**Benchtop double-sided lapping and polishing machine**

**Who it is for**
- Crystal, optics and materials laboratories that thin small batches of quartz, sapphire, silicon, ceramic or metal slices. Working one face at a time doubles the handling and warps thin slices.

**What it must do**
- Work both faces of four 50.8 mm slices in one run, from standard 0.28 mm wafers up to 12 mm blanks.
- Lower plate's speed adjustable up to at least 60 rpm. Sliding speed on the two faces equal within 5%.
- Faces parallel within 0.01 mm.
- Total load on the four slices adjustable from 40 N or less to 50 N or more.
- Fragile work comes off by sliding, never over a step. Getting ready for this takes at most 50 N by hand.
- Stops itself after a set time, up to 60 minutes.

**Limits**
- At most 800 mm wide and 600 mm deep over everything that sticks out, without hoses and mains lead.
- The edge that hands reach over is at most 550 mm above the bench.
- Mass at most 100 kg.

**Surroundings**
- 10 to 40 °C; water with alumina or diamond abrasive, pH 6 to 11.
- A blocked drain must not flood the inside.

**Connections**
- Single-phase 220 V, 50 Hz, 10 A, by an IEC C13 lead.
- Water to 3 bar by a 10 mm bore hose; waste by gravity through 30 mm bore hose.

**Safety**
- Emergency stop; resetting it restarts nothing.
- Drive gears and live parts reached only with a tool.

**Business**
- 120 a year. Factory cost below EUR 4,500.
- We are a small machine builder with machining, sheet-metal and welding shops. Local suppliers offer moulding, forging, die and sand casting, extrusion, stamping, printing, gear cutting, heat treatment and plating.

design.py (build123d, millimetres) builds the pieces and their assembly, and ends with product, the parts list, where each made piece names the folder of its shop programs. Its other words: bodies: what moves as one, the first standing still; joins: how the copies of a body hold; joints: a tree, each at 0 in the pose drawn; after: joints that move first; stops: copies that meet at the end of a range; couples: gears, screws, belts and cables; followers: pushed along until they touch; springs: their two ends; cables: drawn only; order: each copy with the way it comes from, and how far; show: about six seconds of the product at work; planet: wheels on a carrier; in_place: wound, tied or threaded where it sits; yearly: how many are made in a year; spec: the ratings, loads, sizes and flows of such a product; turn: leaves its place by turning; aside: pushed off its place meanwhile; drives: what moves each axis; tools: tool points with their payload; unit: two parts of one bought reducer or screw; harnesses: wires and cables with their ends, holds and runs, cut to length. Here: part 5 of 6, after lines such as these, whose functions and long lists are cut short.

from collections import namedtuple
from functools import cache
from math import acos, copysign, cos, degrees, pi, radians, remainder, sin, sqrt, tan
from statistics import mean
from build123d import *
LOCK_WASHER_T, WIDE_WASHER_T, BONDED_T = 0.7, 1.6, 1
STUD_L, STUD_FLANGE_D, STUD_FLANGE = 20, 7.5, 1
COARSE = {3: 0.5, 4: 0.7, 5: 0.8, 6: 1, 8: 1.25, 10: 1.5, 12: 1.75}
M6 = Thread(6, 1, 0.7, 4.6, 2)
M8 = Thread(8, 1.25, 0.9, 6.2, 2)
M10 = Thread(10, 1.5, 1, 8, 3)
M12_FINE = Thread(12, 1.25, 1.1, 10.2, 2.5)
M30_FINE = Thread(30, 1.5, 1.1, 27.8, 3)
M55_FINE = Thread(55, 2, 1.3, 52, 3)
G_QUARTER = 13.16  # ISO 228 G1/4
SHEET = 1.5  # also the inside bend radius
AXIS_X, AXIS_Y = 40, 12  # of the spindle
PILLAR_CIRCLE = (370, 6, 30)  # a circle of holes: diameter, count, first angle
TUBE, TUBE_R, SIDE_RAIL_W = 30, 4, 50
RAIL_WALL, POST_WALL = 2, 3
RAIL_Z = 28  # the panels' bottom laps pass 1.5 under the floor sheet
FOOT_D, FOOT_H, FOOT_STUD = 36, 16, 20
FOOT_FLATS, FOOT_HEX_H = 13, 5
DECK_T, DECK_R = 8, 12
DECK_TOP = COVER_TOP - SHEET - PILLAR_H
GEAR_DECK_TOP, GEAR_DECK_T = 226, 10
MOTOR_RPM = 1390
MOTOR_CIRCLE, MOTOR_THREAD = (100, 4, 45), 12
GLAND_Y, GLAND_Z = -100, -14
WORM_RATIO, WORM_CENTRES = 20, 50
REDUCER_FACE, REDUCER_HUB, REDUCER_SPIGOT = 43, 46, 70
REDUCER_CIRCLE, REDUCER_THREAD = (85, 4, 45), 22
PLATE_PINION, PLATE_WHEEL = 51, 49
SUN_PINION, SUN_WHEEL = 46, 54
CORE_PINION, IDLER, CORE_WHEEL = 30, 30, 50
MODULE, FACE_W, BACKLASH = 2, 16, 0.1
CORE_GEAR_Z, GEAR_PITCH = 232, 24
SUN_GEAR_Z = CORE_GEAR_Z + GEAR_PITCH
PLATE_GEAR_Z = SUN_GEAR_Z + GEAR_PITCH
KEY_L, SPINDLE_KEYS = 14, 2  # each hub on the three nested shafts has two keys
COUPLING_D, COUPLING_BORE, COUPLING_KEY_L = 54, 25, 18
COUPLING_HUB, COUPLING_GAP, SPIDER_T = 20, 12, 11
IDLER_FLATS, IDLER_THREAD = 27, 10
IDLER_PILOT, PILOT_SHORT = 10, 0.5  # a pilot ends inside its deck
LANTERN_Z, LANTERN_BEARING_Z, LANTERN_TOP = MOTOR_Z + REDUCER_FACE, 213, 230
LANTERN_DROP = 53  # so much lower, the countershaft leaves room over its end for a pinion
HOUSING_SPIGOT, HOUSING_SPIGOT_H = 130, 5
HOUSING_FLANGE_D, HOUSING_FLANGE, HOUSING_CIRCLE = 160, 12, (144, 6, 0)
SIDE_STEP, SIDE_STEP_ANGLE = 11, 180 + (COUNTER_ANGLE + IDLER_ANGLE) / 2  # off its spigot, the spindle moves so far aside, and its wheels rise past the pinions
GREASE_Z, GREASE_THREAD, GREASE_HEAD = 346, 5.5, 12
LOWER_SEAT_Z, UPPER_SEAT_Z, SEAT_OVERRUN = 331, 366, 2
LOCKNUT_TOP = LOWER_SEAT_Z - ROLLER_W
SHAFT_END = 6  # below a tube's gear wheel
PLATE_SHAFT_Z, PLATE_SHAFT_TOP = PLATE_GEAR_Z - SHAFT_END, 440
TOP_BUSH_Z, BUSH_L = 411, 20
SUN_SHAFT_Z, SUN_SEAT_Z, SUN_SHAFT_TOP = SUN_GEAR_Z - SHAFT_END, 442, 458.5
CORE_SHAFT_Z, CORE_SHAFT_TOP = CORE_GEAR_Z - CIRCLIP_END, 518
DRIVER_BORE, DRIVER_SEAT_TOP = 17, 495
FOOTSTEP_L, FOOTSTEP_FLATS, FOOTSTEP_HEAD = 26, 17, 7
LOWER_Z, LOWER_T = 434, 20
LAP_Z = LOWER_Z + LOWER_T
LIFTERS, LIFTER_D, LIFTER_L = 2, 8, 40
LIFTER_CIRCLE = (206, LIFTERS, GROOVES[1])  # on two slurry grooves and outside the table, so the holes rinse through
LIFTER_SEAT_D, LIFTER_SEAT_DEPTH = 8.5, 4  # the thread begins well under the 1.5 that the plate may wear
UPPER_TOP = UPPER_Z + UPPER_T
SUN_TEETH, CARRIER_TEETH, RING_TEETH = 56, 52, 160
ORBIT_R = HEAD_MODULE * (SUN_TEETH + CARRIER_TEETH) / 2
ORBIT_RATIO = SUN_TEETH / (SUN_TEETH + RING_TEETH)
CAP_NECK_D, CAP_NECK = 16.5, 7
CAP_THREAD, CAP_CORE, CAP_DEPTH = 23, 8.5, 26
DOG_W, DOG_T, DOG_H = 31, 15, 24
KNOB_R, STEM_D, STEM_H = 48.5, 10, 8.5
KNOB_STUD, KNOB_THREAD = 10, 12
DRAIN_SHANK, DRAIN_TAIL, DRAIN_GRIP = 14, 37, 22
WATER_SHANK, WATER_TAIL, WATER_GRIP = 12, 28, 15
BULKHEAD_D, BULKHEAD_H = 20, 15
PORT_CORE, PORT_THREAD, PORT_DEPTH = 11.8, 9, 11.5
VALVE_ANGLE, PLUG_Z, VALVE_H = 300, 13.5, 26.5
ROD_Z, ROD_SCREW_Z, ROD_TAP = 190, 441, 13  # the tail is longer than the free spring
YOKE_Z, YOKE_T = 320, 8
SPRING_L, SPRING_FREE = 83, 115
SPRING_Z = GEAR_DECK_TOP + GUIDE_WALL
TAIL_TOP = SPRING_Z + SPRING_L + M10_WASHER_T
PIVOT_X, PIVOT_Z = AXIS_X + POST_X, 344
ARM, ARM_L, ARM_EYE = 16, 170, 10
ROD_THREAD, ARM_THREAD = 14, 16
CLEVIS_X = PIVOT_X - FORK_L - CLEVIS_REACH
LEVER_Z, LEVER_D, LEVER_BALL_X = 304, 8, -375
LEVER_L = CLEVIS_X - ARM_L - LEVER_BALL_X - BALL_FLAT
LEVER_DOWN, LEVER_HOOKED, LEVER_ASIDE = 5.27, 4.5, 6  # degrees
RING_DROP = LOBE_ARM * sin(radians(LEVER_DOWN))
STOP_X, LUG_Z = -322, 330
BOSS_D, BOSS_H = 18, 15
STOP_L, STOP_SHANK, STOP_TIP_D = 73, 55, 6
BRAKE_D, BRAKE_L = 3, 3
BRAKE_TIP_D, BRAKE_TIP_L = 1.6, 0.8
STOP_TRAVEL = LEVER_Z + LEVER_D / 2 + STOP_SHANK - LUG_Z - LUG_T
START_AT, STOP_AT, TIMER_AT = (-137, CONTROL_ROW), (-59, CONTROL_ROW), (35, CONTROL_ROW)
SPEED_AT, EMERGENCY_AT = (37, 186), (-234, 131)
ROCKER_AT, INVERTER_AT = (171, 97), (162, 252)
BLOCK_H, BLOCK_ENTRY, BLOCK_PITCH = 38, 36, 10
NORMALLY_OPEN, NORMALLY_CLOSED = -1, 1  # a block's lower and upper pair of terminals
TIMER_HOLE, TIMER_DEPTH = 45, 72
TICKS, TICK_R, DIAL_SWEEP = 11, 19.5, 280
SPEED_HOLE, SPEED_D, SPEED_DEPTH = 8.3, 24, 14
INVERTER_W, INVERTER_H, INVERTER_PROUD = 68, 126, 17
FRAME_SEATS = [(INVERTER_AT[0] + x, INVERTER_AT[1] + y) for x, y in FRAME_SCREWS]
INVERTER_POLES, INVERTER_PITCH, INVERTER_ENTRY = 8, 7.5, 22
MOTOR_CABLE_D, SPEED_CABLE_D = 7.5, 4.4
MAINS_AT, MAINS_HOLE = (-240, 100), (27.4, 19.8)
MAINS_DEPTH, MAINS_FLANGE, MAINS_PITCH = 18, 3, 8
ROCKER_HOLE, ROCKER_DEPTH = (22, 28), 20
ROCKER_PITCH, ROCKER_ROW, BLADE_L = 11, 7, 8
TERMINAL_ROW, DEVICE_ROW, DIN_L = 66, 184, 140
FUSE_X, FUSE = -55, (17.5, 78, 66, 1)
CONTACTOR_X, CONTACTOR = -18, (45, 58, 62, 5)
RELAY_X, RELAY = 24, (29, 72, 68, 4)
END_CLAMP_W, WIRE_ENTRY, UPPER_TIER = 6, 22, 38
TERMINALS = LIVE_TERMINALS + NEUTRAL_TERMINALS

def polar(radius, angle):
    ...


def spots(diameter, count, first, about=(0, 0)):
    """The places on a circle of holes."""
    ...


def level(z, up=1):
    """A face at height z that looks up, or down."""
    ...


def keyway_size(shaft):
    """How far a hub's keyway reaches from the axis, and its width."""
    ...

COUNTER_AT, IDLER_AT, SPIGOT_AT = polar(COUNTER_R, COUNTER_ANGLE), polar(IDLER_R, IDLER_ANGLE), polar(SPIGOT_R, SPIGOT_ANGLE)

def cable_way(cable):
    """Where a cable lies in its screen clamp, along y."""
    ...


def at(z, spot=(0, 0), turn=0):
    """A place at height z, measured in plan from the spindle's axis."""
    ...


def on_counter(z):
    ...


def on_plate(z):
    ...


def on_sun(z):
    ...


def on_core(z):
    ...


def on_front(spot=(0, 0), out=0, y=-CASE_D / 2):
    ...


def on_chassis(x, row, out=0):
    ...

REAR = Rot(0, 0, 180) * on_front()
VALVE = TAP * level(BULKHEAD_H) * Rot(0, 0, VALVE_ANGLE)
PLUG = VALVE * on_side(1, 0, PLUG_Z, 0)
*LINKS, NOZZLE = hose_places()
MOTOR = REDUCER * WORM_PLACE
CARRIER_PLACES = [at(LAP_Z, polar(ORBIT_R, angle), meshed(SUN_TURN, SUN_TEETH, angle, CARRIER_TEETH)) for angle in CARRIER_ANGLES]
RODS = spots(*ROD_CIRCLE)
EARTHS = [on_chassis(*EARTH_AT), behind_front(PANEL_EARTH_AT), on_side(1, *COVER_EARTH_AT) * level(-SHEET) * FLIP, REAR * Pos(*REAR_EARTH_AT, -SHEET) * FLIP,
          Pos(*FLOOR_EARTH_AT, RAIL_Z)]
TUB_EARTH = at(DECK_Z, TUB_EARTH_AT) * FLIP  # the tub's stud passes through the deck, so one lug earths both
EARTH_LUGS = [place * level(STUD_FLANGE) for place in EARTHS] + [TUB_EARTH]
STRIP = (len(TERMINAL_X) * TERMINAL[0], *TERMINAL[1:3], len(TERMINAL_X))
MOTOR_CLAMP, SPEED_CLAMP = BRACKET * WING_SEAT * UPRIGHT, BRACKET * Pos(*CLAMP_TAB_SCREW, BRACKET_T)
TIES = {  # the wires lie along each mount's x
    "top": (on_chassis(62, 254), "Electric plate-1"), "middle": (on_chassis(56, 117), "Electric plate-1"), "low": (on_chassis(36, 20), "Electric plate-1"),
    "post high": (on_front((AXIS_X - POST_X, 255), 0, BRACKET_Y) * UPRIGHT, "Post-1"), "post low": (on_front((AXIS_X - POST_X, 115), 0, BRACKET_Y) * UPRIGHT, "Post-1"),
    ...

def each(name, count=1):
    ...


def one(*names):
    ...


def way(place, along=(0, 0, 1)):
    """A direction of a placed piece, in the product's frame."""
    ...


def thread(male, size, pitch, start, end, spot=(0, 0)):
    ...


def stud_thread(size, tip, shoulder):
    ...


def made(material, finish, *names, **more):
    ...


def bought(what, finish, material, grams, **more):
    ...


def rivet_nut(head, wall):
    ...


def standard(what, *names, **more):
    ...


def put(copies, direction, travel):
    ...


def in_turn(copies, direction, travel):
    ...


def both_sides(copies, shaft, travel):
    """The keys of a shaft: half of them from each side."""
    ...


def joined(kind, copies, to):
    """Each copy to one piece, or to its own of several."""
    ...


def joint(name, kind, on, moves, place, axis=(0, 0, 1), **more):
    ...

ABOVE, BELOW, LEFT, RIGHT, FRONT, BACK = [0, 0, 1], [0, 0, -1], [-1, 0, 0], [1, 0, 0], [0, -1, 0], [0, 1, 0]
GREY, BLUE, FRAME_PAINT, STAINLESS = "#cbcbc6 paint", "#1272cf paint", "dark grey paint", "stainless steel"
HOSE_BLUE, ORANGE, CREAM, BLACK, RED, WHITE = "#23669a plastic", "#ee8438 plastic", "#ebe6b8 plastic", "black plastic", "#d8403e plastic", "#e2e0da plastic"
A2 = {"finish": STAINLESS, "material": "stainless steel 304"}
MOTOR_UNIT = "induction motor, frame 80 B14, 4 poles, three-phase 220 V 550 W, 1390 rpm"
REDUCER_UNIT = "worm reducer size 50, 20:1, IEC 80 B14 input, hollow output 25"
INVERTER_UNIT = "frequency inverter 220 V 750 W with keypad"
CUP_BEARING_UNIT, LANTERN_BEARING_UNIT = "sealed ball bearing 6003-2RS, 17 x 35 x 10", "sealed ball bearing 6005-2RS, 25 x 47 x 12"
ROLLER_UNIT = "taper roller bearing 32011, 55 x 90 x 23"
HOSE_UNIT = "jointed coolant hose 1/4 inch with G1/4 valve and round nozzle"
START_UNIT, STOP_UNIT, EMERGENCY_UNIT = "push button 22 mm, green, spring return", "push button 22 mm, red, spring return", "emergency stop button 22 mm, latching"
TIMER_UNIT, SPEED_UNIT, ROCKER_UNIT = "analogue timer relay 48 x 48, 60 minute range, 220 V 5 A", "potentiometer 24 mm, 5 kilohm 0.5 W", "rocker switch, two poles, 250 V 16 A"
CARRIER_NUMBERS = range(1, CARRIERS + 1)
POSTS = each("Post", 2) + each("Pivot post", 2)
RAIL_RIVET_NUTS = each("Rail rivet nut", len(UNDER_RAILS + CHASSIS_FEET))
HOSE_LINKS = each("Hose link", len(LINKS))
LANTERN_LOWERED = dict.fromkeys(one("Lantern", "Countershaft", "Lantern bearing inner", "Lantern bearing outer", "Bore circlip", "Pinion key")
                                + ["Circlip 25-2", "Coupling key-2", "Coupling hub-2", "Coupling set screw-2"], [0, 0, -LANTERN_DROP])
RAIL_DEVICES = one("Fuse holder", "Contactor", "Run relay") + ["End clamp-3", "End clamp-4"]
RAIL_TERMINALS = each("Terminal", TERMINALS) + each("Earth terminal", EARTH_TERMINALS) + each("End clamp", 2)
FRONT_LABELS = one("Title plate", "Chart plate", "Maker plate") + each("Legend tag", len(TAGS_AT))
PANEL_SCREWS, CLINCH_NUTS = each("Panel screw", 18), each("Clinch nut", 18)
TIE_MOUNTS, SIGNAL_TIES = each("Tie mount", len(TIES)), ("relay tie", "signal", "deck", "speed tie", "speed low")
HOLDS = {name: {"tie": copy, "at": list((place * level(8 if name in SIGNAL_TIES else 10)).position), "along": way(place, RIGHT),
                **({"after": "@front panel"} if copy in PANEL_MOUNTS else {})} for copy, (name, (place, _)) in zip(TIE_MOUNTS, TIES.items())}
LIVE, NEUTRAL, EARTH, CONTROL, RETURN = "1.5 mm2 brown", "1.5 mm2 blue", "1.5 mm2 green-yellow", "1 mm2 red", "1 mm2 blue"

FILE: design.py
def end(copy, by, place, spot, out, **more):
    return {"on": copy, "by": by, "at": list((place * Pos(*spot)).position), "out": way(place, out), "row": way(place, RIGHT), **more}


def clamped(copy, place, cable):
    return {"by": copy, "at": list((place * cable_way(cable)).position), "along": way(place, BACK)}


def earth_point(number):
    return [f"Earth {part}-{number}" for part in ("stud", "washer", "nut")]


def breakout(tie, distance):
    """Where the loom branches, so far along from a tie."""
    hold = HOLDS[tie]
    return {"at": list(Vector(hold["at"]) + Vector(hold["along"]) * distance), "along": hold["along"]}


def tied(*via):
    return {"via": list(via), "cover": "ties"}


def rail_end(copy, x, row, size, side, tier=WIRE_ENTRY):
    """The upper (1) or lower (-1) row of terminals of a device on a rail, numbered from the left."""
    width, height, _, poles = size
    entry = on_chassis(x, row) * Pos(0, side * height / 2, tier)
    pins = {str(k + 1): list((entry * Pos((k + 0.5) * width / poles - width / 2, 0)).position) for k in range(poles)}
    return end(copy, "ferrule", entry, (0, 0, 0), (0, side, 0), pins=pins)


def relay_end(side, tier=WIRE_ENTRY):
    """The socket has the commons below and the normally open contacts above; in its upper tier are the coil below and the normally closed contacts above."""
    return rail_end("Run relay-1", RELAY_X, DEVICE_ROW, RELAY, side, tier)


def inverter_end(x, side):
    return end("Inverter-1", "ferrule", on_front(INVERTER_AT), (x * INVERTER_PITCH, side * INVERTER_H / 2, -INVERTER_ENTRY), (0, side, 0), pitch=INVERTER_PITCH)


def lug_end(stud, place, out):
    return end(stud, "ring M6", place, (0, 0, LOCK_WASHER_T), out, row=way(place))


def earth_end(number, out):
    return lug_end(f"Earth stud-{number}", EARTH_LUGS[number - 1], out)


def button_end(number, spot, side):
    return end(f"Contact block-{number}", "ferrule", on_front(spot, -SHEET), (0, side * BLOCK_H / 2, -BLOCK_ENTRY), (0, side, 0), pitch=BLOCK_PITCH)


product = {
    "name": "Benchtop double-sided lapping and polishing machine",
    "yearly": 120,
    "pieces": {
        **made("mild steel S235", FRAME_PAINT, "Side rail", "Front rail", "Rear rail", "Post", "Pivot post"),
        **made("mild steel S235", FRAME_PAINT, "Gear deck", threads=[thread(False, M12_FINE.d, M12_FINE.pitch, 0, GEAR_DECK_T)]),
        **made("mild steel S235", FRAME_PAINT, "Foot boss", threads=[thread(False, M8.d, M8.pitch, 0, TUBE)]),
        **made("mild steel S235", FRAME_PAINT, "Deck", threads=[thread(False, 6, 1, DECK_T, 0, spot) for spot in spots(*PILLAR_CIRCLE) + spots(*HOUSING_CIRCLE)]),
        **made("steel DC01", GREY, "Floor sheet", "Cover", "Cover collar", "Port pad", "Bulkhead pad"),
        **made("steel DC01", BLUE, "Front panel", "Rear panel", "Panel corner"),
        **made("aluminium 6061-T6", "aluminium", "Cover pillar", threads=[stud_thread(M6, -DECK_T, 0)]),
        **made("aluminium 5052-H32", "#d3d3d5 paint", "Title plate"),
        **made("aluminium 5052-H32", "#a9adb0 paint", "Chart plate", "Maker plate", "Legend tag"),
        **made("aluminium 5052-H32", "#d2b42c paint", "Notice plate"),
        **made("steel C45", "blackened steel", "Plate pinion", "Sun pinion", "Core pinion", "Plate wheel", "Sun wheel", "Core wheel", "Idler gear"),
        **made("steel C45", "steel", "Countershaft", "Stub shaft", "Stub washer"),
        **made("phosphor bronze", "bronze", "Footstep screw", threads=[stud_thread(M12_FINE, FOOTSTEP_HEAD + FOOTSTEP_L, FOOTSTEP_HEAD)]),
        **made("steel C45", "steel", "Idler stud", threads=[stud_thread(M8, -GEAR_DECK_T - IDLER_THREAD, PILOT_SHORT - GEAR_DECK_T)]),
        **made("aluminium 6061-T6", "aluminium", "Lantern", "Bearing cup"),
        **made("cast iron", FRAME_PAINT, "Spindle housing"),
        **made("stainless steel 420", STAINLESS, "Plate shaft", threads=[thread(True, M55_FINE.d, M55_FINE.pitch, SHAFT_END + FACE_W, LOCKNUT_TOP - PLATE_SHAFT_Z)]),
        **made("stainless steel 420", STAINLESS, "Core shaft", threads=[stud_thread(M10, CORE_SHAFT_TOP - CORE_SHAFT_Z, DRIVER_SEAT_TOP - CORE_SHAFT_Z)]),
        **made("stainless steel 420", STAINLESS, "Sun shaft", "Sun gear", "Ring gear"),
        **made("phosphor bronze", "bronze", "Lower thrust washer", "Upper thrust washer"),
        **made("acetal (POM)", BLACK, "Slinger"),
        **made("cast iron", "cast iron", "Lower plate", threads=[thread(False, M6.d, M6.pitch, LOWER_T - LIFTER_SEAT_DEPTH, 0, spot) for spot in spots(*LIFTER_CIRCLE)]),
        **made("cast iron", "cast iron", "Upper plate"),
        **made("stainless spring steel 301", STAINLESS, "Carrier"),

        **made("stainless steel 304", STAINLESS, "Outer weight", "Driver", "Tub floor", "Tub wall", "Tub rim", "Tub inner wall", "Standpipe", "Drain spigot"),
        **made("stainless steel 304", "steel", "Inner weight"),
        **made("stainless steel 304", STAINLESS, "Drain stub", threads=[stud_thread(M30_FINE, -DRAIN_SHANK, 0)]),
        **made("stainless steel 304", STAINLESS, "Inlet barb", threads=[stud_thread(M12_FINE, -WATER_SHANK, 0)]),
        **made("stainless steel 304", STAINLESS, "Hose bulkhead", threads=[stud_thread(M12_FINE, -WATER_SHANK, 0), thread(False, G_QUARTER, 1.337, BULKHEAD_H, BULKHEAD_H - PORT_THREAD)]),
        **made("PA6 cast", CREAM, "Driver cap", threads=[thread(False, M10.d, M10.pitch, -CAP_NECK, CAP_THREAD - CAP_NECK)]),
        **made("stainless steel 304", STAINLESS, "Drive dog", threads=[thread(False, 6, 1, DOG_H, DOG_H - KNOB_THREAD, (KNOB_R, 0))]),
        **made("stainless steel 303", STAINLESS, "Knob stem", threads=[stud_thread(M6, -KNOB_STUD, 0), stud_thread(M6, STEM_H + KNOB_STUD, STEM_H)]),
        **made("stainless steel 304", STAINLESS, "Lift rod", threads=[stud_thread(M12_FINE, TAIL_TOP - ROD_Z, YOKE_Z + YOKE_T - ROD_Z)]),
        **made("spring steel", "steel", "Lift spring"),
        **made("mild steel S235", "zinc steel", "Yoke", "Lever fork", "Lever clevis"),
        **made("free-cutting steel 11SMnPb30", "zinc steel", "Pivot pin", "Clevis pin"),
        **made("mild steel S235", "zinc steel", "Lever arm", threads=[{"male": False, "d": 8, "pitch": 1.25, "from": [-ARM_L, 0, 0], "to": [ARM_THREAD - ARM_L, 0, 0]}]),
        **made("stainless steel 17-4PH", STAINLESS, "Lever rod", threads=[thread(True, 8, 1.25, -ROD_THREAD, 7), stud_thread(M6, LEVER_L + KNOB_STUD, LEVER_L)]),
        **made("mild steel S235", GREY, "Stop lug", "Lifter rack"),
        **made("mild steel S235", "blackened steel", "Stop boss", threads=[thread(False, 10, 1.5, BOSS_H, 0)]),
        **made("stainless steel 303", STAINLESS, "Stop screw", threads=[stud_thread(M10, 0, STOP_SHANK)]),
        **made("mild steel S235", "zinc steel", "Inverter bracket"),
        **made("steel DC01", "zinc steel", "Electric plate"),
        **made("galvanised steel DX51D", "zinc steel", "Gear guard", "Guard front", "Guard door"),
        **made("stainless steel 304", STAINLESS, "Tub base", "Overflow pipe", "Plate table", "Ring support", "Rod boot", "Inverter frame"),
        **made("stainless steel 303", STAINLESS, "Plate lifter", threads=[stud_thread(M6, -KNOB_STUD, 0), stud_thread(M6, LIFTER_L + KNOB_STUD, LIFTER_L)]),
        **made("stainless steel 304", STAINLESS, "Grease bulkhead", threads=[stud_thread(M12_FINE, -WATER_SHANK, 0), thread(False, M6.d, M6.pitch, GREASE_HEAD, -WATER_SHANK)]),

        **standard("ISO7380 M4x8", "Cover screw", "Panel screw", "Rail screw", "Guard screw", "Door screw", "Clamp screw", "Frame screw", **A2),
        **standard("ISO7380 M4x10", "Floor screw", "Inverter screw", **A2), **standard("ISO7380 M4x12", "Skirt screw", "Electric plate screw", **A2),
        **standard("ISO7380 M4x16", "Bracket screw", **A2), **standard("ISO10642 M4x25", "Ring screw", **A2),
        **standard("ISO4762 M4x10", "Slinger screw", **A2), **standard("ISO4762 M4x25", "Dog screw", **A2),
        **standard("ISO4762 M5x12", "Table screw", **A2), **standard("ISO4762 M5x20", "Cup screw"),
        **standard("ISO4762 M6x20", "Housing screw", "Rod screw", **A2), **standard("ISO4017 M8x25", "Reducer bolt"),
        **standard("ISO4017 M6x16", "Motor bolt", "Lantern bolt"),
        **standard("ISO4026 M5x10", "Coupling set screw", "Sun set screw", **A2),
        **standard("ISO4762 M5x8", "Drive pin", **A2), **standard("ISO4035 M8", "Lever nut", "Foot nut"), **standard("DIN6799 6", "Clevis clip"),
        **standard("ISO4032 M6", "Tub nut", "Earth nut"), **standard("ISO4035 M12x1.25", "Fitting nut", "Yoke nut", "Footstep nut"),
        **standard("CLINCH M4", "Clinch nut", "Door nut", "Rail nut", "Frame nut"),
        **standard("ISO7089 M6", "Tub washer"), **standard("ISO7089 M10", "Seat washer"), **standard("NYLON M10", "Pivot washer"),
        **standard("ISO7089 M8", "Idler washer"), **standard("ISO4032 M8", "Idler nut"), **standard("DIN6799 8", "Pivot clip"), **standard("ORING 56x2", "Table O-ring"),

        "Foot": bought("rubber levelling foot 36 with M8 stud", "black rubber", "rubber", 40, threads=[thread(True, 8, 1.25, RAIL_Z + FOOT_STUD, FOOT_H + FOOT_HEX_H)]),
        "Rail rivet nut": rivet_nut("small countersunk", RAIL_WALL),
        "Post rivet nut": rivet_nut("small countersunk", POST_WALL),
        "Skirt rivet nut": rivet_nut("flat", RAIL_WALL),
        "Bracket washer": bought("thick washer DIN 7349 M4", "zinc steel", "steel", 1.2),
        "Table washer": bought("bonded sealing washer M5, 5.7 x 9 x 1, stainless with an NBR lip", STAINLESS, STAINLESS, 0.3),
        "Motor screen clamp": bought("screen earthing clamp, P-clip for a 7.5 cable, tinned steel, hole for M4", "zinc steel", "steel", 3),
        "Speed screen clamp": bought("screen earthing clamp, P-clip for a 4.4 cable, tinned steel, hole for M4", "zinc steel", "steel", 2.4),
        "Screw cap": bought("push-on screw cap 20", "#cdb98e plastic", "PP", 1),
        "Motor case": bought(MOTOR_UNIT, "#5b7f96 paint", "aluminium", 8000, threads=[thread(False, 6, 1, 0, -MOTOR_THREAD, spot) for spot in spots(*MOTOR_CIRCLE)]),
        "Motor shaft": bought(MOTOR_UNIT, "steel", "steel", 590),
        "Reducer case": bought(REDUCER_UNIT, "#9aa3a8 paint", "aluminium", 2200,
                               threads=[thread(False, 8, 1.25, REDUCER_FACE, REDUCER_FACE - REDUCER_THREAD, spot) for spot in spots(*REDUCER_CIRCLE)]),
        "Reducer worm": bought(REDUCER_UNIT, "steel", "steel", 450),
        "Reducer wheel": bought(REDUCER_UNIT, "bronze", "bronze", 850),
        "Coupling hub": bought("jaw coupling hub 54, bore 25", "blackened steel", "steel", 345,
                               threads=[{"male": False, "d": 5, "pitch": 0.8, "from": [COUPLING_D / 2, 0, COUPLING_HUB / 2], "to": [keyway_size(COUPLING_BORE)[0], 0, COUPLING_HUB / 2]}]),
        "Coupling spider": bought("jaw coupling spider 54, 98 Shore A, 60 N m", RED, "rubber PU", 15),
        "Stub key": bought("parallel key DIN 6885 8x7x40", "steel", "steel", 17),
        "Coupling key": bought("parallel key DIN 6885 8x7x18, form AB", "steel", "steel", 7.5),
        "Pinion key": bought("parallel key DIN 6885 6x6x56", "steel", "steel", 15),
        "Plate key": bought("low parallel key DIN 6885-3 6x4x14", "steel", "steel", 2.4),
        "Sun key": bought("low parallel key DIN 6885-3 6x4x14, stainless", STAINLESS, STAINLESS, 2.4),
        "Core key": bought("parallel key DIN 6885 6x6x14, form AB", "steel", "steel", 3.8),
        "Grease nipple": bought("grease nipple DIN 71412 A M6", "zinc steel", "steel", 3, threads=[thread(True, 6, 1, -GREASE_THREAD, 0)]),
        "Grease union": bought("straight compression fitting M6 for a 4 tube, with nut and olive", "brass", "brass", 10, threads=[thread(True, 6, 1, -GREASE_THREAD, 0)]),
        "Grease line": bought("polyamide grease hose 4 x 2, filled, 320 long", BLACK, "PA6", 4, flexible=True),
        "Driver key": bought("parallel key DIN 6885 5x5x22, stainless", STAINLESS, STAINLESS, 4),
        **{f"Circlip {size}": bought(f"circlip DIN 471 {size}", "blackened steel", "spring steel", grams, flexible=True)
           for size, grams in ((17, 1), (18, 1.2), (20, 1.5), (22, 1.7), (25, 2), (32, 4), (50, 11))},
        "Bore circlip": bought("circlip DIN 472 47", "blackened steel", "spring steel", 7, flexible=True),
        "Cup bearing inner": bought(CUP_BEARING_UNIT, "steel", "steel", 12),
        "Cup bearing outer": bought(CUP_BEARING_UNIT, "steel", "steel", 27),
        "Lantern bearing inner": bought(LANTERN_BEARING_UNIT, "steel", "steel", 21),
        "Lantern bearing outer": bought(LANTERN_BEARING_UNIT, "steel", "steel", 48),
        "Roller cup": bought(ROLLER_UNIT, "steel", "steel", 180),
        "Roller cone": bought(ROLLER_UNIT, "steel", "steel", 380),
        "Grease ring": bought("Nilos ring 32011 XAV, 55 x 88", "zinc steel", "steel", 16),
        "Locknut": bought("self-locking shaft nut M55x2", "steel", "steel", 160, threads=[thread(False, 55, 2, 0, 11)]),
        "Pivot bush": bought("wrapped bronze bush 10 x 12 x 6, bore H9 as fitted", "bronze", "bronze", 1.7),
        "Brake screw": bought("set screw M3x3 with a nylon tip, stainless", STAINLESS, STAINLESS, 0.15, threads=[thread(True, BRAKE_D, COARSE[BRAKE_D], BRAKE_TIP_L, BRAKE_TIP_L + BRAKE_L)]),
        "Tub seal": bought("self-adhesive closed-cell EPDM foam strip 3 x 4", "black rubber", "foam", 3),
        "Panel seal": bought("self-adhesive closed-cell EPDM foam strip 3 x 6", "black rubber", "foam", 4),
        "Idler bush": bought("oil-filled sintered bronze bush 20 x 23 x 16, bore E7", "bronze", "bronze", 13),
        "Core shaft bush": bought("oil-filled sintered bronze bush 20 x 23 x 20, bore E7", "bronze", "bronze", 17),
        "Sun shaft bush": bought("oil-filled sintered bronze bush 35 x 39 x 20, bore E7", "bronze", "bronze", 39),
        "Upper guide bush": bought("flanged sintered bronze bush 16 x 22 x 10, bore E7", "bronze", "bronze", 17),
        "Lower guide bush": bought("flanged sintered bronze bush 10 x 16 x 10, bore E7", "bronze", "bronze", 12),
        "Housing seal": bought("shaft lip seal 70 x 90 x 10 NBR", "black rubber", "rubber NBR", 35),
        "Sun shaft seal": bought("shaft lip seal 35 x 47 x 7 NBR", "black rubber", "rubber NBR", 8),
        "Core shaft seal": bought("shaft lip seal 20 x 40 x 7 NBR", "black rubber", "rubber NBR", 9),
        "Wafer": bought("quartz wafer 50.8 x 0.28", "clear", "glass", 1.4, prop=True),
        **{name: bought("ball knob 22 with an M6 brass insert", BLACK, "bakelite", 8, threads=[thread(False, 6, 1, 0, KNOB_THREAD)]) for name in ("Plate knob", "Lever knob", "Lifter knob")},
        **{name: bought("weld stud ISO 13918 M6x20, stainless", STAINLESS, "stainless steel 304", 4, threads=[thread(True, 6, 1, STUD_L, STUD_FLANGE)]) for name in ("Tub stud", "Tub earth stud")},
        "Earth washer": bought("serrated lock washer DIN 6798 A M6", "zinc steel", "spring steel", 0.3),
        "Earth stud": bought("weld stud ISO 13918 M6x20, steel", "steel", "mild steel S235", 4, threads=[thread(True, 6, 1, STUD_L, STUD_FLANGE)]),
        "Drain nut": bought("back nut M30x1.5, stainless", STAINLESS, STAINLESS, 26, threads=[thread(False, 30, 1.5, 0, 8)]),
        "Drain hose": bought("rubber drain hose 25 x 31", "black rubber", "rubber EPDM", 150),
        "Overflow hose": bought("rubber drain hose 25 x 31, 305 long", "black rubber", "rubber EPDM", 96),
        "Flow regulator": bought("constant-flow washer 2 l/min for a G1/4 port, 1 to 8 bar", "black rubber", "rubber EPDM", 0.4),
        "Supply hose": bought("polyurethane water hose 8 x 12, 8 bar", "#5fa8d8 plastic", "TPU", 25),
        "Drain clip": bought("ear hose clip 31", STAINLESS, STAINLESS, 3.5, flexible=True),
        "Supply clip": bought("ear hose clip 12", STAINLESS, STAINLESS, 1.5, flexible=True),
        "Valve body": bought(HOSE_UNIT, HOSE_BLUE, "acetal (POM)", 6, threads=[thread(True, G_QUARTER, 1.337, -8, 0)]),
        "Valve plug": bought(HOSE_UNIT, ORANGE, "acetal (POM)", 4),
        "Hose link": bought(HOSE_UNIT, HOSE_BLUE, "acetal (POM)", 2),
        "Nozzle": bought(HOSE_UNIT, ORANGE, "acetal (POM)", 3),
        "Start bezel": bought(START_UNIT, "chrome", "zinc", 25, threads=[thread(True, 22, 1, -16, 0)]),
        "Start button": bought(START_UNIT, "#14a27a plastic", "PC", 4),
        "Stop bezel": bought(STOP_UNIT, "chrome", "zinc", 25, threads=[thread(True, 22, 1, -16, 0)]),
        "Stop button": bought(STOP_UNIT, RED, "PC", 4),
        "Emergency bezel": bought(EMERGENCY_UNIT, "chrome", "zinc", 25, threads=[thread(True, 22, 1, -16, 0)]),
        "Emergency button": bought(EMERGENCY_UNIT, RED, "PC", 15),
        "Emergency disc": bought("yellow legend disc 60", "#e0d230 plastic", "ABS", 4),
        "Contact block": bought("switch contact block 1 NO + 1 NC, 240 V 6 A, with fixing collar", "#3a3d40 plastic", "PA6", 35, threads=[thread(False, 22, 1, 0, -16)]),
        "Timer case": bought(TIMER_UNIT, "#c9c8c6 plastic", "ABS", 95),
        "Timer dial": bought(TIMER_UNIT, "#d5dae2 plastic", "PC", 5),
        "Timer clamp": bought("panel mounting clip for a 48 x 48 case", BLACK, "acetal (POM)", 10),
        "Potentiometer": bought(SPEED_UNIT, "zinc steel", "steel", 22, threads=[thread(True, 8, 0.75, 5, -SHEET)]),
        "Potentiometer shaft": bought(SPEED_UNIT, "aluminium", "aluminium", 2),
        "Potentiometer nut": bought("panel nut M8x0.75", "zinc steel", "steel", 1, threads=[thread(False, 8, 0.75, 0, 2)]),
        "Speed knob": bought("fluted push-on knob 27 for a 6 shaft", BLACK, "ABS", 6),
        "Rocker case": bought(ROCKER_UNIT, BLACK, "PA6", 11),
        "Rocker": bought(ROCKER_UNIT, RED, "PC", 3),
        "Inverter": bought(INVERTER_UNIT, WHITE, "ABS", 950),
        "Inverter display": bought(INVERTER_UNIT, "#3c3c40 plastic", "PC", 1),
        "Inverter knob": bought(INVERTER_UNIT, "#34363a plastic", "ABS", 1),
        "Mains inlet": bought("mains supply inlet, power socket IEC 60320 C14, 250 V 10 A, snap-in", BLACK, "PA6", 9),
        "DIN rail": bought("top-hat rail 35 x 7.5 x 140", "zinc steel", "steel", 48),
        "Tie mount": bought("self-adhesive cable tie mount 19 x 19", WHITE, "ABS", 0.8),
        "Fuse holder": bought("rail fuse holder with a 10 x 38 fuse, 250 V 10 A", WHITE, "PA6", 60),
        "Contactor": bought("mini contactor 9 A, coil 220 V", "#54585c plastic", "PA6", 180),
        "Run relay": bought("relay 4 changeover 5 A, coil 220 V, on its rail socket", "#c99a45 plastic", "PC", 85),
        "Terminal": bought("rail terminal 4 mm2", "grey plastic", "PA6", 9),
        "Live bridge": bought("plug-in terminal bridge, 2 poles, 32 A, insulated", RED, "copper", 2),
        "Neutral bridge": bought("plug-in terminal bridge, 3 poles, 32 A, insulated", HOSE_BLUE, "copper", 3),
        "End clamp": bought("snap-on end clamp for a 35 rail", "grey plastic", "PA6", 7),
        "Earth terminal": bought("rail earth terminal 4 mm2", "#7fb23a plastic", "PA6", 16),
    },
    "bodies": {
        "frame": one("Deck"),
        "rotor": one("Motor shaft", "Reducer worm"),
        "countershaft": one("Countershaft", "Reducer wheel", "Stub shaft", "Stub key", "Stub washer", "Coupling spider", "Lantern bearing inner", "Pinion key",
                            "Core pinion", "Sun pinion", "Plate pinion", "Circlip 22", "Cup bearing inner", "Circlip 17")
        + each("Circlip 25", 2) + each("Coupling hub", 2) + each("Coupling key", 2) + each("Coupling set screw", 2),
        "idler": one("Idler gear", "Idler bush"),
        "lower plate": one("Plate shaft", "Locknut", "Grease ring", "Plate wheel", "Circlip 50", "Sun shaft seal", "Plate table", "Table O-ring", "Slinger", "Lower plate")
        + each("Plate key", SPINDLE_KEYS) + each("Roller cone", 2) + each("Sun shaft bush", 2) + each("Table washer", 6) + each("Table screw", 6)
        + each("Drive pin", 3) + each("Slinger screw", 3),
        "sun": one("Sun shaft", "Sun wheel", "Circlip 32", "Upper thrust washer", "Sun gear", "Sun set screw", "Core shaft seal")
        + each("Sun key", 2 * SPINDLE_KEYS) + each("Core shaft bush", 2),
        "driver": one("Core shaft", "Core wheel", "Circlip 18", "Driver", "Driver cap") + each("Core key", SPINDLE_KEYS) + each("Driver key", SPINDLE_KEYS),
        "upper plate": one("Upper plate") + each("Drive dog", 2) + each("Dog screw", 4) + each("Knob stem", 2) + each("Plate knob", 2),
        "outer weight": one("Outer weight"),
        "inner weight": one("Inner weight"),
        "orbit": one("Lower thrust washer"),
        **{f"carrier {k}": [f"Carrier-{k}", f"Wafer-{k}"] for k in CARRIER_NUMBERS},  # a wafer lies loose in its pocket and may turn there
        "ring": one("Ring gear", "Ring support", "Yoke") + each("Ring screw", 6)
        + [copy for name in ("Lift rod", "Rod boot", "Rod screw", "Seat washer", "Yoke nut") for copy in each(name, 3)],
        "fork": one("Lever fork", "Lever clevis", "Clevis pin", "Clevis clip") + each("Pivot bush", 2),
        "handle": one("Lever arm", "Lever rod", "Lever nut", "Lever knob"),
        "stop screw": one("Stop screw"),
        "valve plug": one("Valve plug"),
        "hose": HOSE_LINKS,
        "nozzle": one("Nozzle"),
        "start button": one("Start button"),
        "stop button": one("Stop button"),
        "emergency button": one("Emergency button"),
        "timer dial": one("Timer dial"),
        "speed knob": one("Potentiometer shaft", "Speed knob"),
        "rocker": one("Rocker"),
    },
    "joins": [
        *[[rail, side, "weld"] for rail in one("Front rail", "Rear rail") for side in each("Side rail", 2)],  # MIG fillets
        *joined("weld", each("Foot boss", 4), ["Side rail-1"] * 2 + ["Side rail-2"] * 2),
        *joined("weld", POSTS, one("Front rail", "Rear rail") * 2), *joined("weld", POSTS, "Gear deck-1"), *joined("weld", POSTS, "Deck-1"),
        ["Lever clevis-1", "Lever fork-1", "weld"],
        *joined("weld", one("Cover collar", "Stop lug", "Lifter rack", "Bulkhead pad") + each("Port pad", 2), "Cover-1"), ["Stop boss-1", "Stop lug-1", "weld"],  # TIG
        *joined("weld", each("Panel corner", 4), ["Front panel-1"] * 2 + ["Rear panel-1"] * 2),
        *joined("weld", one("Tub wall", "Tub inner wall", "Drain spigot", "Overflow pipe") + each("Standpipe", 3), "Tub floor-1"),  # TIG, watertight
        *joined("weld", one("Tub rim", "Tub base"), "Tub wall-1"),
        *joined("weld", each("Tub stud", 4) + ["Tub earth stud-1"], "Tub base-1"),  # stud welds
        *joined("weld", each("Earth stud", len(EARTHS)), one("Electric plate", "Front panel", "Cover", "Rear panel", "Floor sheet")),
        *joined("stake", RAIL_RIVET_NUTS, [rail for rail in ("Front rail-1", "Rear rail-1", "Side rail-1", "Side rail-2", "Front rail-1") for _ in range(2)]),
        *joined("stake", each("Post rivet nut", 3), one("Pivot post", "Pivot post", "Post")), *joined("stake", each("Skirt rivet nut", 2), each("Side rail", 2)),
        *joined("press", each("Rail nut", 4), "Electric plate-1"),
        *joined("press", each("Frame nut", len(FRAME_SEATS)), "Front panel-1"),
        *joined("press", CLINCH_NUTS, "Cover-1"), *joined("press", each("Door nut", 2), one("Gear guard", "Guard front")), *joined("press", each("Screw cap", 2), each("Skirt screw", 2)),
        *joined("glue", FRONT_LABELS, "Front panel-1"), ["Notice plate-1", "Cover-1", "glue"], *joined("glue", TIE_MOUNTS, [host for _, host in TIES.values()]),
        *joined("press", each("Roller cup", 2) + ["Housing seal-1"], "Spindle housing-1"),
        *joined("press", each("Roller cone", 2) + each("Sun shaft bush", 2) + ["Sun shaft seal-1"], "Plate shaft-1"),
        *joined("press", each("Core shaft bush", 2), "Sun shaft-1"), ["Core shaft seal-1", "Sun gear-1", "press"], ["Idler bush-1", "Idler gear-1", "press"],
        *joined("press", one("Lantern bearing inner", "Cup bearing inner"), "Countershaft-1"),
        *joined("press", each("Upper guide bush", 3), "Deck-1"), *joined("press", each("Lower guide bush", 3), "Gear deck-1"),
        *joined("press", each("Pivot bush", 2), "Lever fork-1"), ["Speed knob-1", "Potentiometer shaft-1", "press"],
        ["Lower plate-1", "Plate table-1", "rests"], *joined("rests", each("Lifter knob", LIFTERS), "Lifter rack-1"),
        *joined("crimp", each("Grease union", 2), "Grease line-1"),  # each nut closes its olive on the line
        # The hoses are pushed on by hand; their clips make the grip and the seal
        *joined("press", one("Drain stub", "Drain spigot"), "Drain hose-1"), *joined("clamp", each("Drain clip", 2), "Drain hose-1"),
        *joined("press", ["Overflow pipe-1", "Drain stub-2"], "Overflow hose-1"), *joined("clamp", ["Drain clip-3", "Drain clip-4"], "Overflow hose-1"),
        *joined("press", one("Inlet barb", "Hose bulkhead"), "Supply hose-1"), *joined("clamp", each("Supply clip", 2), "Supply hose-1"),
        *joined("snap", HOSE_LINKS[1:], HOSE_LINKS),
        ["Timer clamp-1", "Timer case-1", "clamp"], ["Rocker case-1", "Front panel-1", "snap"], ["Mains inlet-1", "Rear panel-1", "snap"],
        *joined("snap", RAIL_TERMINALS, "DIN rail-1"), *joined("snap", RAIL_DEVICES, "DIN rail-2"),
        *joined("press", each("Terminal", TERMINALS), ["Live bridge-1"] * 2 + ["Neutral bridge-1"] * 3), ["Tub seal-1", "Cover collar-1", "glue"],
        *joined("glue", each("Panel seal", 2), one("Front panel", "Rear panel")),
    ],
    "joints": [
        joint("lower plate", "hinge", "frame", "lower plate", at(UPPER_SEAT_Z)),
        joint("countershaft", "hinge", "frame", "countershaft", at(LANTERN_BEARING_Z, COUNTER_AT)),
        joint("motor", "hinge", "frame", "rotor", MOTOR),
        joint("idler", "hinge", "frame", "idler", at(CORE_GEAR_Z, IDLER_AT)),
        joint("sun", "hinge", "frame", "sun", at(TOP_BUSH_Z)),
        joint("upper plate", "hinge", "frame", "driver", at(SUN_SHAFT_Z)),
        # The upper plate also sinks as the work thins toward the carriers' 0.2, and tilts to lie on it
        joint("plate float", "slide", "driver", "upper plate", at(UPPER_TOP), range=[0, 100], comes_out=True, lifts_off=True),
        # The weights lie on the upper plate and turn with it by friction; they are taken off before it
        *[joint(weight, "slide", "driver", weight, at(UPPER_TOP), range=[0, 170], loose=True) for weight in ("outer weight", "inner weight")],
        joint("orbit", "hinge", "frame", "orbit", at(CORE_GEAR_Z + FACE_W)),
        # A carrier has no pivot: it lies on the lower plate between the teeth of sun and ring, and lifts out
        *[joint(f"carrier {k}", "hinge", "orbit", f"carrier {k}", place) for k, place in zip(CARRIER_NUMBERS, CARRIER_PLACES)],
        # With the stop screw backed off, the lever rises 0.6 degrees more to the gate's end, and the ring 1.8
        joint("ring lift", "slide", "frame", "ring", at(YOKE_Z), range=[-RING_DROP, 0]),
        joint("lever", "hinge", "frame", "fork", Pos(PIVOT_X, AXIS_Y, PIVOT_Z), FRONT, range=[0, LEVER_DOWN]),
        # The hand swings the handle aside; the lift springs then keep it 6 deep in the gate's hook
        joint("lever hook", "hinge", "fork", "handle", Pos(CLEVIS_X, AXIS_Y, LEVER_Z), BELOW, range=[0, LEVER_ASIDE], after={"lever": LEVER_DOWN}, holds_by="hand"),
        joint("stop screw", "screw", "frame", "stop screw", Pos(STOP_X, AXIS_Y, LUG_Z), pitch=M10.pitch, range=[-360 * STOP_TRAVEL / M10.pitch, 15 * 360],
              comes_out=True, after={"lever": LEVER_HOOKED}, holds_by=one("Brake screw", "Stop screw")),
        joint("valve", "hinge", "frame", "valve plug", PLUG, holds_by=one("Valve body", "Valve plug")),
        joint("hose swivel", "ball", "frame", "hose", VALVE * level(VALVE_H), range={"turn": [0, 63], "tilt": [-1, 2], "lean": [0, 15]}, holds_by=one("Valve body", "Hose link")),
        joint("nozzle", "ball", "hose", "nozzle", NOZZLE, range=[-15, 15], holds_by=[HOSE_LINKS[-1], "Nozzle-1"]),
        joint("start", "slide", "frame", "start button", on_front(START_AT), BELOW, range=[0, 3]),
        joint("stop", "slide", "frame", "stop button", on_front(STOP_AT), BELOW, range=[0, 3]),
        joint("emergency stop", "slide", "frame", "emergency button", on_front(EMERGENCY_AT), BELOW, range=[0, 4]),  # it latches, and is turned to let go
        joint("timer", "hinge", "frame", "timer dial", on_front(TIMER_AT), range=[-DIAL_SWEEP / 2, DIAL_SWEEP / 2], holds_by=one("Timer case", "Timer dial")),
        joint("speed", "hinge", "frame", "speed knob", on_front(SPEED_AT), range=[-DIAL_SWEEP / 2, DIAL_SWEEP / 2], holds_by=one("Potentiometer", "Potentiometer shaft")),
        joint("power", "hinge", "frame", "rocker", on_front(ROCKER_AT), LEFT, range=[0, 24], holds_by=one("Rocker case", "Rocker")),
    ],
    "stops": [
        {"joint": "lever", "at": 0, "between": one("Lever rod", "Stop screw")},
        {"joint": "lever", "at": LEVER_DOWN, "between": one("Lever rod", "Cover")},
    ],
    "couples": [  # reckoned from the lower plate; power runs from the motor through the countershaft
        {"follows": "countershaft", "drive": "lower plate", "ratio": -PLATE_WHEEL / PLATE_PINION, "between": one("Plate pinion", "Plate wheel")},
        {"follows": "motor", "drive": "countershaft", "ratio": WORM_RATIO, "between": one("Reducer worm", "Reducer wheel"), "unit": True},
        {"follows": "sun", "drive": "countershaft", "ratio": -SUN_PINION / SUN_WHEEL, "between": one("Sun wheel", "Sun pinion")},
        {"follows": "idler", "drive": "countershaft", "ratio": -CORE_PINION / IDLER, "between": one("Idler gear", "Core pinion")},
        {"follows": "upper plate", "drive": "idler", "ratio": -IDLER / CORE_WHEEL, "between": one("Core wheel", "Idler gear")},
        {"follows": "orbit", "drive": "sun", "ratio": ORBIT_RATIO, "between": one("Carrier", "Sun gear"), "planet": True},
        *[{"follows": f"carrier {k}", "drive": "sun", "ratio": -ORBIT_RATIO * RING_TEETH / CARRIER_TEETH, "between": [f"Carrier-{k}", "Sun gear-1"], "planet": True}
          for k in CARRIER_NUMBERS],
    ],
    "followers": [{"joint": "ring lift", "between": one("Yoke", "Lever fork"), "toward": 1}],
    "springs": [{"copy": copy, "from": ["frame", list(at(SPRING_Z, spot).position)], "to": ["ring", list(at(SPRING_Z + SPRING_L, spot).position)]}
                for copy, spot in zip(each("Lift spring", 3), RODS)],
    # 550 W at 1390 rpm is 3.8 N m; through the worm (0.75) and the gears (0.97) the plate has 52 N m.
    # Lapping takes about 3 N m. A jammed sun would get 63 N m, which is 165 MPa on its keys and 130 in the sun pinion;
    # a jammed upper plate 90 N m, which is 155 MPa in the driver, 180 in the core wheel and 120 in the core pinion.
    # Seen from above, plate and sun run clockwise at 72 and 59 rpm, and the upper plate the other way at 42.
    # The carriers orbit at 15 rpm, so both faces of the work slide at 57 rpm.
    "drives": [{"joint": "lower plate", "by": one("Motor case", "Motor shaft"), "rated": 52, "peak": 78,
                "speed": round(6 * MOTOR_RPM / WORM_RATIO * PLATE_PINION / PLATE_WHEEL), "brake": False}],
    "tools": [{"on": "Lower plate-1", "at": list(at(LAP_Z, (ORBIT_R, 0)).position), "payload_kg": 8}],  # the work, the upper plate and all weights
    # Supply: 220 V 50 Hz, 6 A, from the rear inlet through the 10 A fuse and the two-pole rocker to the terminals (Loom).
    # The emergency stop holds the contactor in; its poles feed the inverter, and its auxiliary contact the run circuit, so a reset restarts nothing.
    # Run circuit, 220 V: the closed contacts of stop button and timer, the start button's open contact with the relay's pole 1 across it,
    # then the coils of relay and timer (Loom).
    # The relay's pole 4 and the potentiometer work the inverter's run input and its 10 V speed input (Signals); poles 2 and 3 stay empty between them.
    # Each of the three branches to the front panel has the slack to draw it forward and lay it on its face.
    # Earth: from the inlet to the earth terminals, and from each a wire of its own to the inverter, the electric plate,
    # the tub with the frame, the floor sheet, the cover and both panels. The motor has its earth from the inverter.
    # Where two wires share a terminal of the start button or the timer, they share a twin ferrule.
    # Motor: three phases, 0 to 220 V, 2.7 A from the inverter, screened (Motor lead); the inverter trips on overload.
    # The braids of the motor and speed cables are folded back over their jackets and gripped by the screen clamps, which hold and earth them:
    # the plated bracket is screwed to the inverter's earthed heat sink and to the frame. The motor's metal gland takes the other end of its screen.
    # There is no heater, solenoid, brake, sensor or separate fan.
    "harnesses": [
        {"name": "Loom", "after": "@cover",
         "ends": {"inlet": end("Mains inlet-1", "spade 4.8", REAR * Pos(*MAINS_AT), (0, 0, -MAINS_DEPTH), BELOW, pitch=MAINS_PITCH),
                  "rocker in": end("Rocker case-1", "spade 6.3", on_front(ROCKER_AT), (0, -ROCKER_ROW, -ROCKER_DEPTH), BELOW, pitch=ROCKER_PITCH),
                  "rocker out": end("Rocker case-1", "spade 6.3", on_front(ROCKER_AT), (0, ROCKER_ROW, -ROCKER_DEPTH), BELOW, pitch=ROCKER_PITCH),
                  "fuse in": rail_end("Fuse holder-1", FUSE_X, DEVICE_ROW, FUSE, 1), "fuse out": rail_end("Fuse holder-1", FUSE_X, DEVICE_ROW, FUSE, -1),
                  "contactor in": rail_end("Contactor-1", CONTACTOR_X, DEVICE_ROW, CONTACTOR, 1), "contactor out": rail_end("Contactor-1", CONTACTOR_X, DEVICE_ROW, CONTACTOR, -1),
                  "relay common": relay_end(-1), "relay contact": relay_end(1), "relay coil": relay_end(-1, UPPER_TIER),
                  "upper": rail_end("Terminal-2", CONTACTOR_X, TERMINAL_ROW, STRIP, 1), "lower": rail_end("Terminal-2", CONTACTOR_X, TERMINAL_ROW, STRIP, -1),
                  "earth": earth_end(1, RIGHT), "panel earth": earth_end(2, RIGHT), "cover earth": earth_end(3, BACK), "rear earth": earth_end(4, LEFT),
                  "floor earth": earth_end(5, LEFT), "tub earth": lug_end("Tub earth stud-1", TUB_EARTH, BACK),
                  "start": button_end(1, START_AT, NORMALLY_OPEN), "stop": button_end(2, STOP_AT, NORMALLY_CLOSED), "emergency": button_end(3, EMERGENCY_AT, NORMALLY_CLOSED),
                  "timer": end("Timer case-1", "ferrule", on_front(TIMER_AT), (0, -TIMER_HOLE / 2, 10 - TIMER_DEPTH), FRONT, pitch=8),
                  "inverter": inverter_end(-2.5, -1)},
         "holds": {**{name: hold for name, hold in HOLDS.items() if name not in SIGNAL_TIES},
                   "post fork": breakout("post low", 25), "low fork": breakout("low", -22), "panel fork": breakout("panel", 22)},
         "runs": [{"via": ["inlet", 130, "side"], "cover": "sleeve"},
                  tied("side", 140, "side middle", 140, "rail right", 75, "rail end", 95, "rail middle", 95, "rail left", 118,
                       "post low", 26, "post fork", 119, "post high", 110, [-85, -150, 300], "top"),
                  ["rocker in", 80, "rocker tie"], ["rocker out", 85, "rocker tie"], tied("inverter", 135, "drop", 85, "rail middle"),
                  {"via": ["rocker tie", 250, [30, -220, 65], [5, -195, 55], [35, -172, 50], "rail middle"], "cover": "white spiral"},
                  ["rear earth", 148, "side"], ["cover earth", 85, "side"], ["floor earth", 90, "rail middle"], ["tub earth", 140, "post high"],
                  ["fuse in", 142, "top"], ["contactor in", 107, "top"], ["relay contact", 70, "top"],
                  ["fuse out", 137, "middle"], ["contactor out", 97, "middle"], ["relay common", 60, "middle"], ["relay coil", 60, "middle"], ["upper", 97, "middle"],
                  tied("middle", 78, [-88, -148, 170], "post fork"),
                  ["earth", 50, "low fork"], ["lower", 52, "low fork"], tied("low fork", 23, "low", 120, [-100, -143, 72], "rail start", 47, "rail left"),
                  ["start", 77, "panel"], tied("emergency", 90, "panel left", 70, "panel"), ["panel earth", 87, "panel"], ["panel", 23, "panel fork"],
                  tied("stop", 95, [-78, -210, 295], "stop tie", 85, "panel fork"), tied("timer", 100, "panel right", 56, "panel fork"),
                  {"via": ["panel fork", 360, [-30, -210, 160], [-60, -200, 100], [-90, -185, 60], "rail left"], "cover": "white spiral"}],
         "wires": [["L", "inlet.1", "fuse in.1", LIVE, 6], ["N", "inlet.3", "rocker in.2", NEUTRAL, 6], ["PE", "inlet.2", "lower.2", EARTH],
                   ["LF", "fuse out.1", "rocker in.1", LIVE, 6], ["L1", "rocker out.1", "lower.5", LIVE, 6], ["N1", "rocker out.2", "lower.7", NEUTRAL, 6],
                   ["L1", "upper.5", "contactor in.1", LIVE, 6], ["N1", "upper.7", "contactor in.2", NEUTRAL, 6],
                   ["L2", "contactor out.1", "inverter.2", LIVE, 6], ["N2", "contactor out.2", "inverter.3", NEUTRAL, 6],
                   ["PE", "lower.1", "earth.1", EARTH], ["PE", "lower.3", "inverter.1", EARTH], ["PE", "upper.1", "panel earth.1", EARTH],
                   ["PE", "upper.2", "cover earth.1", EARTH], ["PE", "upper.3", "rear earth.1", EARTH],
                   ["PE", "upper.4", "tub earth.1", EARTH], ["PE", "lower.4", "floor earth.1", EARTH],
                   ["L1", "lower.6", "emergency.1", CONTROL, 0.1], ["HOLD", "emergency.2", "contactor in.5", CONTROL, 0.1], ["N1", "upper.8", "contactor out.5", RETURN, 0.1],
                   ["L1", "upper.6", "contactor in.4", CONTROL, 0.1], ["C1", "contactor out.4", "stop.1", CONTROL, 0.1], ["C2", "stop.2", "timer.1", CONTROL, 0.1],
                   ["C3", "timer.2", "start.1", CONTROL, 0.1], ["C3", "start.1", "relay common.1", CONTROL, 0.1],
                   ["RUN", "start.2", "relay contact.1", CONTROL, 0.1], ["RUN", "start.2", "timer.3", CONTROL, 0.1], ["RUN", "timer.3", "relay coil.4", CONTROL, 0.1],
                   ["N1", "upper.9", "relay coil.1", RETURN, 0.1], ["N1", "lower.9", "timer.4", RETURN, 0.1]]},
        {"name": "Signals", "after": "@cover",
         "ends": {"relay common": relay_end(-1), "relay contact": relay_end(1), "run": inverter_end(2, 1), "speed": inverter_end(-2.5, 1),
                  "potentiometer": end("Potentiometer-1", "solder", on_front(SPEED_AT), (0, -SPEED_D / 2, 4 - SPEED_DEPTH), FRONT, pitch=5)},
         "holds": {**{name: HOLDS[name] for name in SIGNAL_TIES}, "speed clamp": clamped("Speed screen clamp-1", SPEED_CLAMP, SPEED_CABLE_D)},
         "runs": [{"via": ["relay common", 130, [-125, -134, 182], [-114, -130, 205], [-112, -126, 245], "relay tie", 95, [-108, -140, 310], "signal"], "cover": "sleeve"},
                  {"via": ["relay contact", 100, "signal"], "cover": "sleeve"},  # a second insulation beside the 220 V wires
                  {"via": ["signal", 149, "deck", 145, "run"], "cover": "twisted"},
                  ["potentiometer", 72, "speed tie", 330, [45, -205, 72], [50, -175, 100], [55, -180, 160], [85, -180, 165], [110, -160, 130], "speed low",
                   145, "speed clamp", 150, [119, -155, 345], [130, -185, 362], "speed"]],
         "wires": [["FWD", "relay contact.4", "run.1", "AWG22 white", 0.01], ["COM", "relay common.4", "run.2", "AWG22 black", 0.01]],
         "cables": [{"kind": "3x0.25 screened cable", "d": SPEED_CABLE_D, "from": "potentiometer", "to": "speed",
                     "cores": [["+10V", "1", "1", "brown", 0.01], ["SET", "2", "2", "green", 0.01], ["0V", "3", "3", "white", 0.01]]}]},
        {"name": "Motor lead", "after": "Inverter screw-1",
         "ends": {"motor": end("Motor case-1", "lead", MOTOR, (0, GLAND_Y, GLAND_Z), ABOVE), "inverter": inverter_end(2, -1)},
         "holds": {"motor clamp": clamped("Motor screen clamp-1", MOTOR_CLAMP, MOTOR_CABLE_D)},
         "runs": [["motor", 205, [125, -80, 113], [168, -98, 117], "motor clamp", 95, "inverter"]],
         "cables": [{"kind": "4x1 screened cable", "d": MOTOR_CABLE_D, "from": "inverter", "to": "motor",
                     "cores": [["U", "1", "1", "brown", 2.7], ["V", "2", "2", "black", 2.7], ["W", "3", "3", "grey", 2.7], ["PE", "4", "4", "green-yellow", 0]]}]},
    ],
    # Medium thread locker goes on the screws and nuts of motor, reducer, lantern, cup, idler, guard, housing, table, slinger, ring,
    # rods, yoke and dogs, and on the drive pins, knob stems, lifters' knobs and the hubs' set screws. The valve's thread is sealed with PTFE tape.
    # Each sintered bush is pressed in on an m5 mandrel, which leaves its bore at H7.
    # Weldments are coated before anything else goes on them. The earth nuts come off again for the loom's lugs
    "order": [
        put("Side rail-1", ABOVE, 50), put(one("Front rail", "Rear rail"), ABOVE, 50), put("Side rail-2", RIGHT, 50), put(each("Foot boss", 4), ABOVE, 40),
        put(POSTS, ABOVE, 30), put("Gear deck-1", ABOVE, 170), put("Deck-1", ABOVE, 30),
        put(RAIL_RIVET_NUTS[:-2], BELOW, 15), put(RAIL_RIVET_NUTS[-2:], ABOVE, 15), put(each("Post rivet nut", 2), FRONT, 15),
        put(["Post rivet nut-3", "Skirt rivet nut-1"], LEFT, 15), put("Skirt rivet nut-2", RIGHT, 15),
        *in_turn(each("Upper guide bush", 3), BELOW, 20), *in_turn(each("Lower guide bush", 3), ABOVE, 20),
        put("Bearing cup-1", BELOW, 20), put(each("Cup screw", 3), BELOW, 25),
        put("Idler stud-1", ABOVE, 25), *in_turn(one("Idler washer", "Idler nut"), BELOW, 20),

        {"group": "idler", "steps": in_turn(one("Idler gear", "Idler bush"), ABOVE, 25)}, put("@idler", ABOVE, 30), put("Circlip 20-1", ABOVE, 10),
        # Both ball bearings are pressed on by their inner rings, with the shaft propped on its end; their outer rings slide.
        {"group": "lantern", "steps": [
            put("Lantern-1", ABOVE, 10),
            {"group": "countershaft", "steps": [put("Countershaft-1", ABOVE, 10), put(one("Lantern bearing inner", "Lantern bearing outer"), BELOW, 40), put("Circlip 25-2", BELOW, 30),
                                                put(["Pinion key-1", "Coupling key-2"], way(on_counter(0), RIGHT), 15)]},
            put("@countershaft", ABOVE, 50), put("Bore circlip-1", ABOVE, 160), put("Coupling hub-2", BELOW, 70), put("Coupling set screw-2", way(on_counter(0), RIGHT), 50)]},
        # The lantern waits low on a block while the pinions and their circlip are dropped over the shaft's end, one by one and in full view.
        # The gear deck carries them and the shaft's neck centres them; each is turned to meet the key as the lantern rises.
        put("@lantern", BELOW, 200),
        *[{"put": [copy], "path": [[0, 0, DECK_TOP - LANTERN_DROP - z], [125, 0, 0]], "aside": LANTERN_LOWERED}
          for copy, z in zip(one("Core pinion", "Sun pinion", "Plate pinion", "Circlip 22"), (CORE_GEAR_Z, SUN_GEAR_Z, SUN_GEAR_Z + FACE_W, PLATE_GEAR_Z + FACE_W))],
        *in_turn(each("Lantern bolt", 4), BELOW, 18), put(one("Cup bearing inner", "Cup bearing outer"), ABOVE, 25), put("Circlip 17-1", ABOVE, 15),
        {"put": ["Yoke-1"], "path": [[-75, 0, 0], [0, -30, 0], [-270, 0, 0]]},
        {"group": "spindle", "steps": [
            put("Spindle housing-1", ABOVE, 10), put(["Roller cup-2", "Roller cone-2"], ABOVE, 50), put("Housing seal-1", ABOVE, 20),
            {"group": "plate shaft", "steps": [put("Plate shaft-1", ABOVE, 10), put("Sun shaft bush-1", BELOW, 30), put("Sun shaft bush-2", ABOVE, 40), put("Sun shaft seal-1", ABOVE, 15)]},
            put("@plate shaft", ABOVE, 140), put(one("Roller cup", "Roller cone"), BELOW, 65), *in_turn(one("Grease ring", "Locknut"), BELOW, 45),
            *both_sides(each("Plate key", SPINDLE_KEYS), on_plate(0), 40), put("Plate wheel-1", BELOW, 30), put("Circlip 50-1", BELOW, 10),
            {"group": "sun shaft", "steps": [put("Sun shaft-1", ABOVE, 10), put("Core shaft bush-1", BELOW, 30), put("Core shaft bush-2", ABOVE, 30)]},
            put("@sun shaft", ABOVE, 200), put("Upper thrust washer-1", BELOW, 30), *both_sides(each("Sun key", 2 * SPINDLE_KEYS), on_sun(0), 40),
            put("Sun wheel-1", BELOW, 30), put("Circlip 32-1", BELOW, 10),
            put("Core shaft-1", ABOVE, 260), put("Lower thrust washer-1", BELOW, 55), *both_sides(each("Core key", SPINDLE_KEYS), on_core(0), 40),
            put("Core wheel-1", BELOW, 55), put("Circlip 18-1", BELOW, 10)]},
        # The spindle steps aside to pass the pinions. It comes out the same way for its seals and bushes, with the guard unscrewed; countershaft and gear motor stay.
        {"put": ["@spindle"], "path": [[0, 0, HOUSING_SPIGOT_H + 1], [*polar(SIDE_STEP, SIDE_STEP_ANGLE), 0], [0, 0, 2 * GEAR_PITCH + FACE_W],
                                       [*polar(-SIDE_STEP, SIDE_STEP_ANGLE), 0], [0, 0, 120]]},
        put(each("Housing screw", 6), ABOVE, 30), put("Grease union-1", RIGHT, 20),
        {"group": "footstep", "steps": in_turn(one("Footstep screw", "Footstep nut"), ABOVE, 25)}, put("@footstep", BELOW, 20),
        # The gears are turned by hand and greased in the open; then the guard's halves close round them.
        {"group": "guard", "steps": [put("Gear guard-1", ABOVE, 10), put("Door nut-1", BELOW, 10)]}, {"put": ["@guard"], "path": [[0, 0, 4], [0, 3, 0], [-300, 0, 0]]},
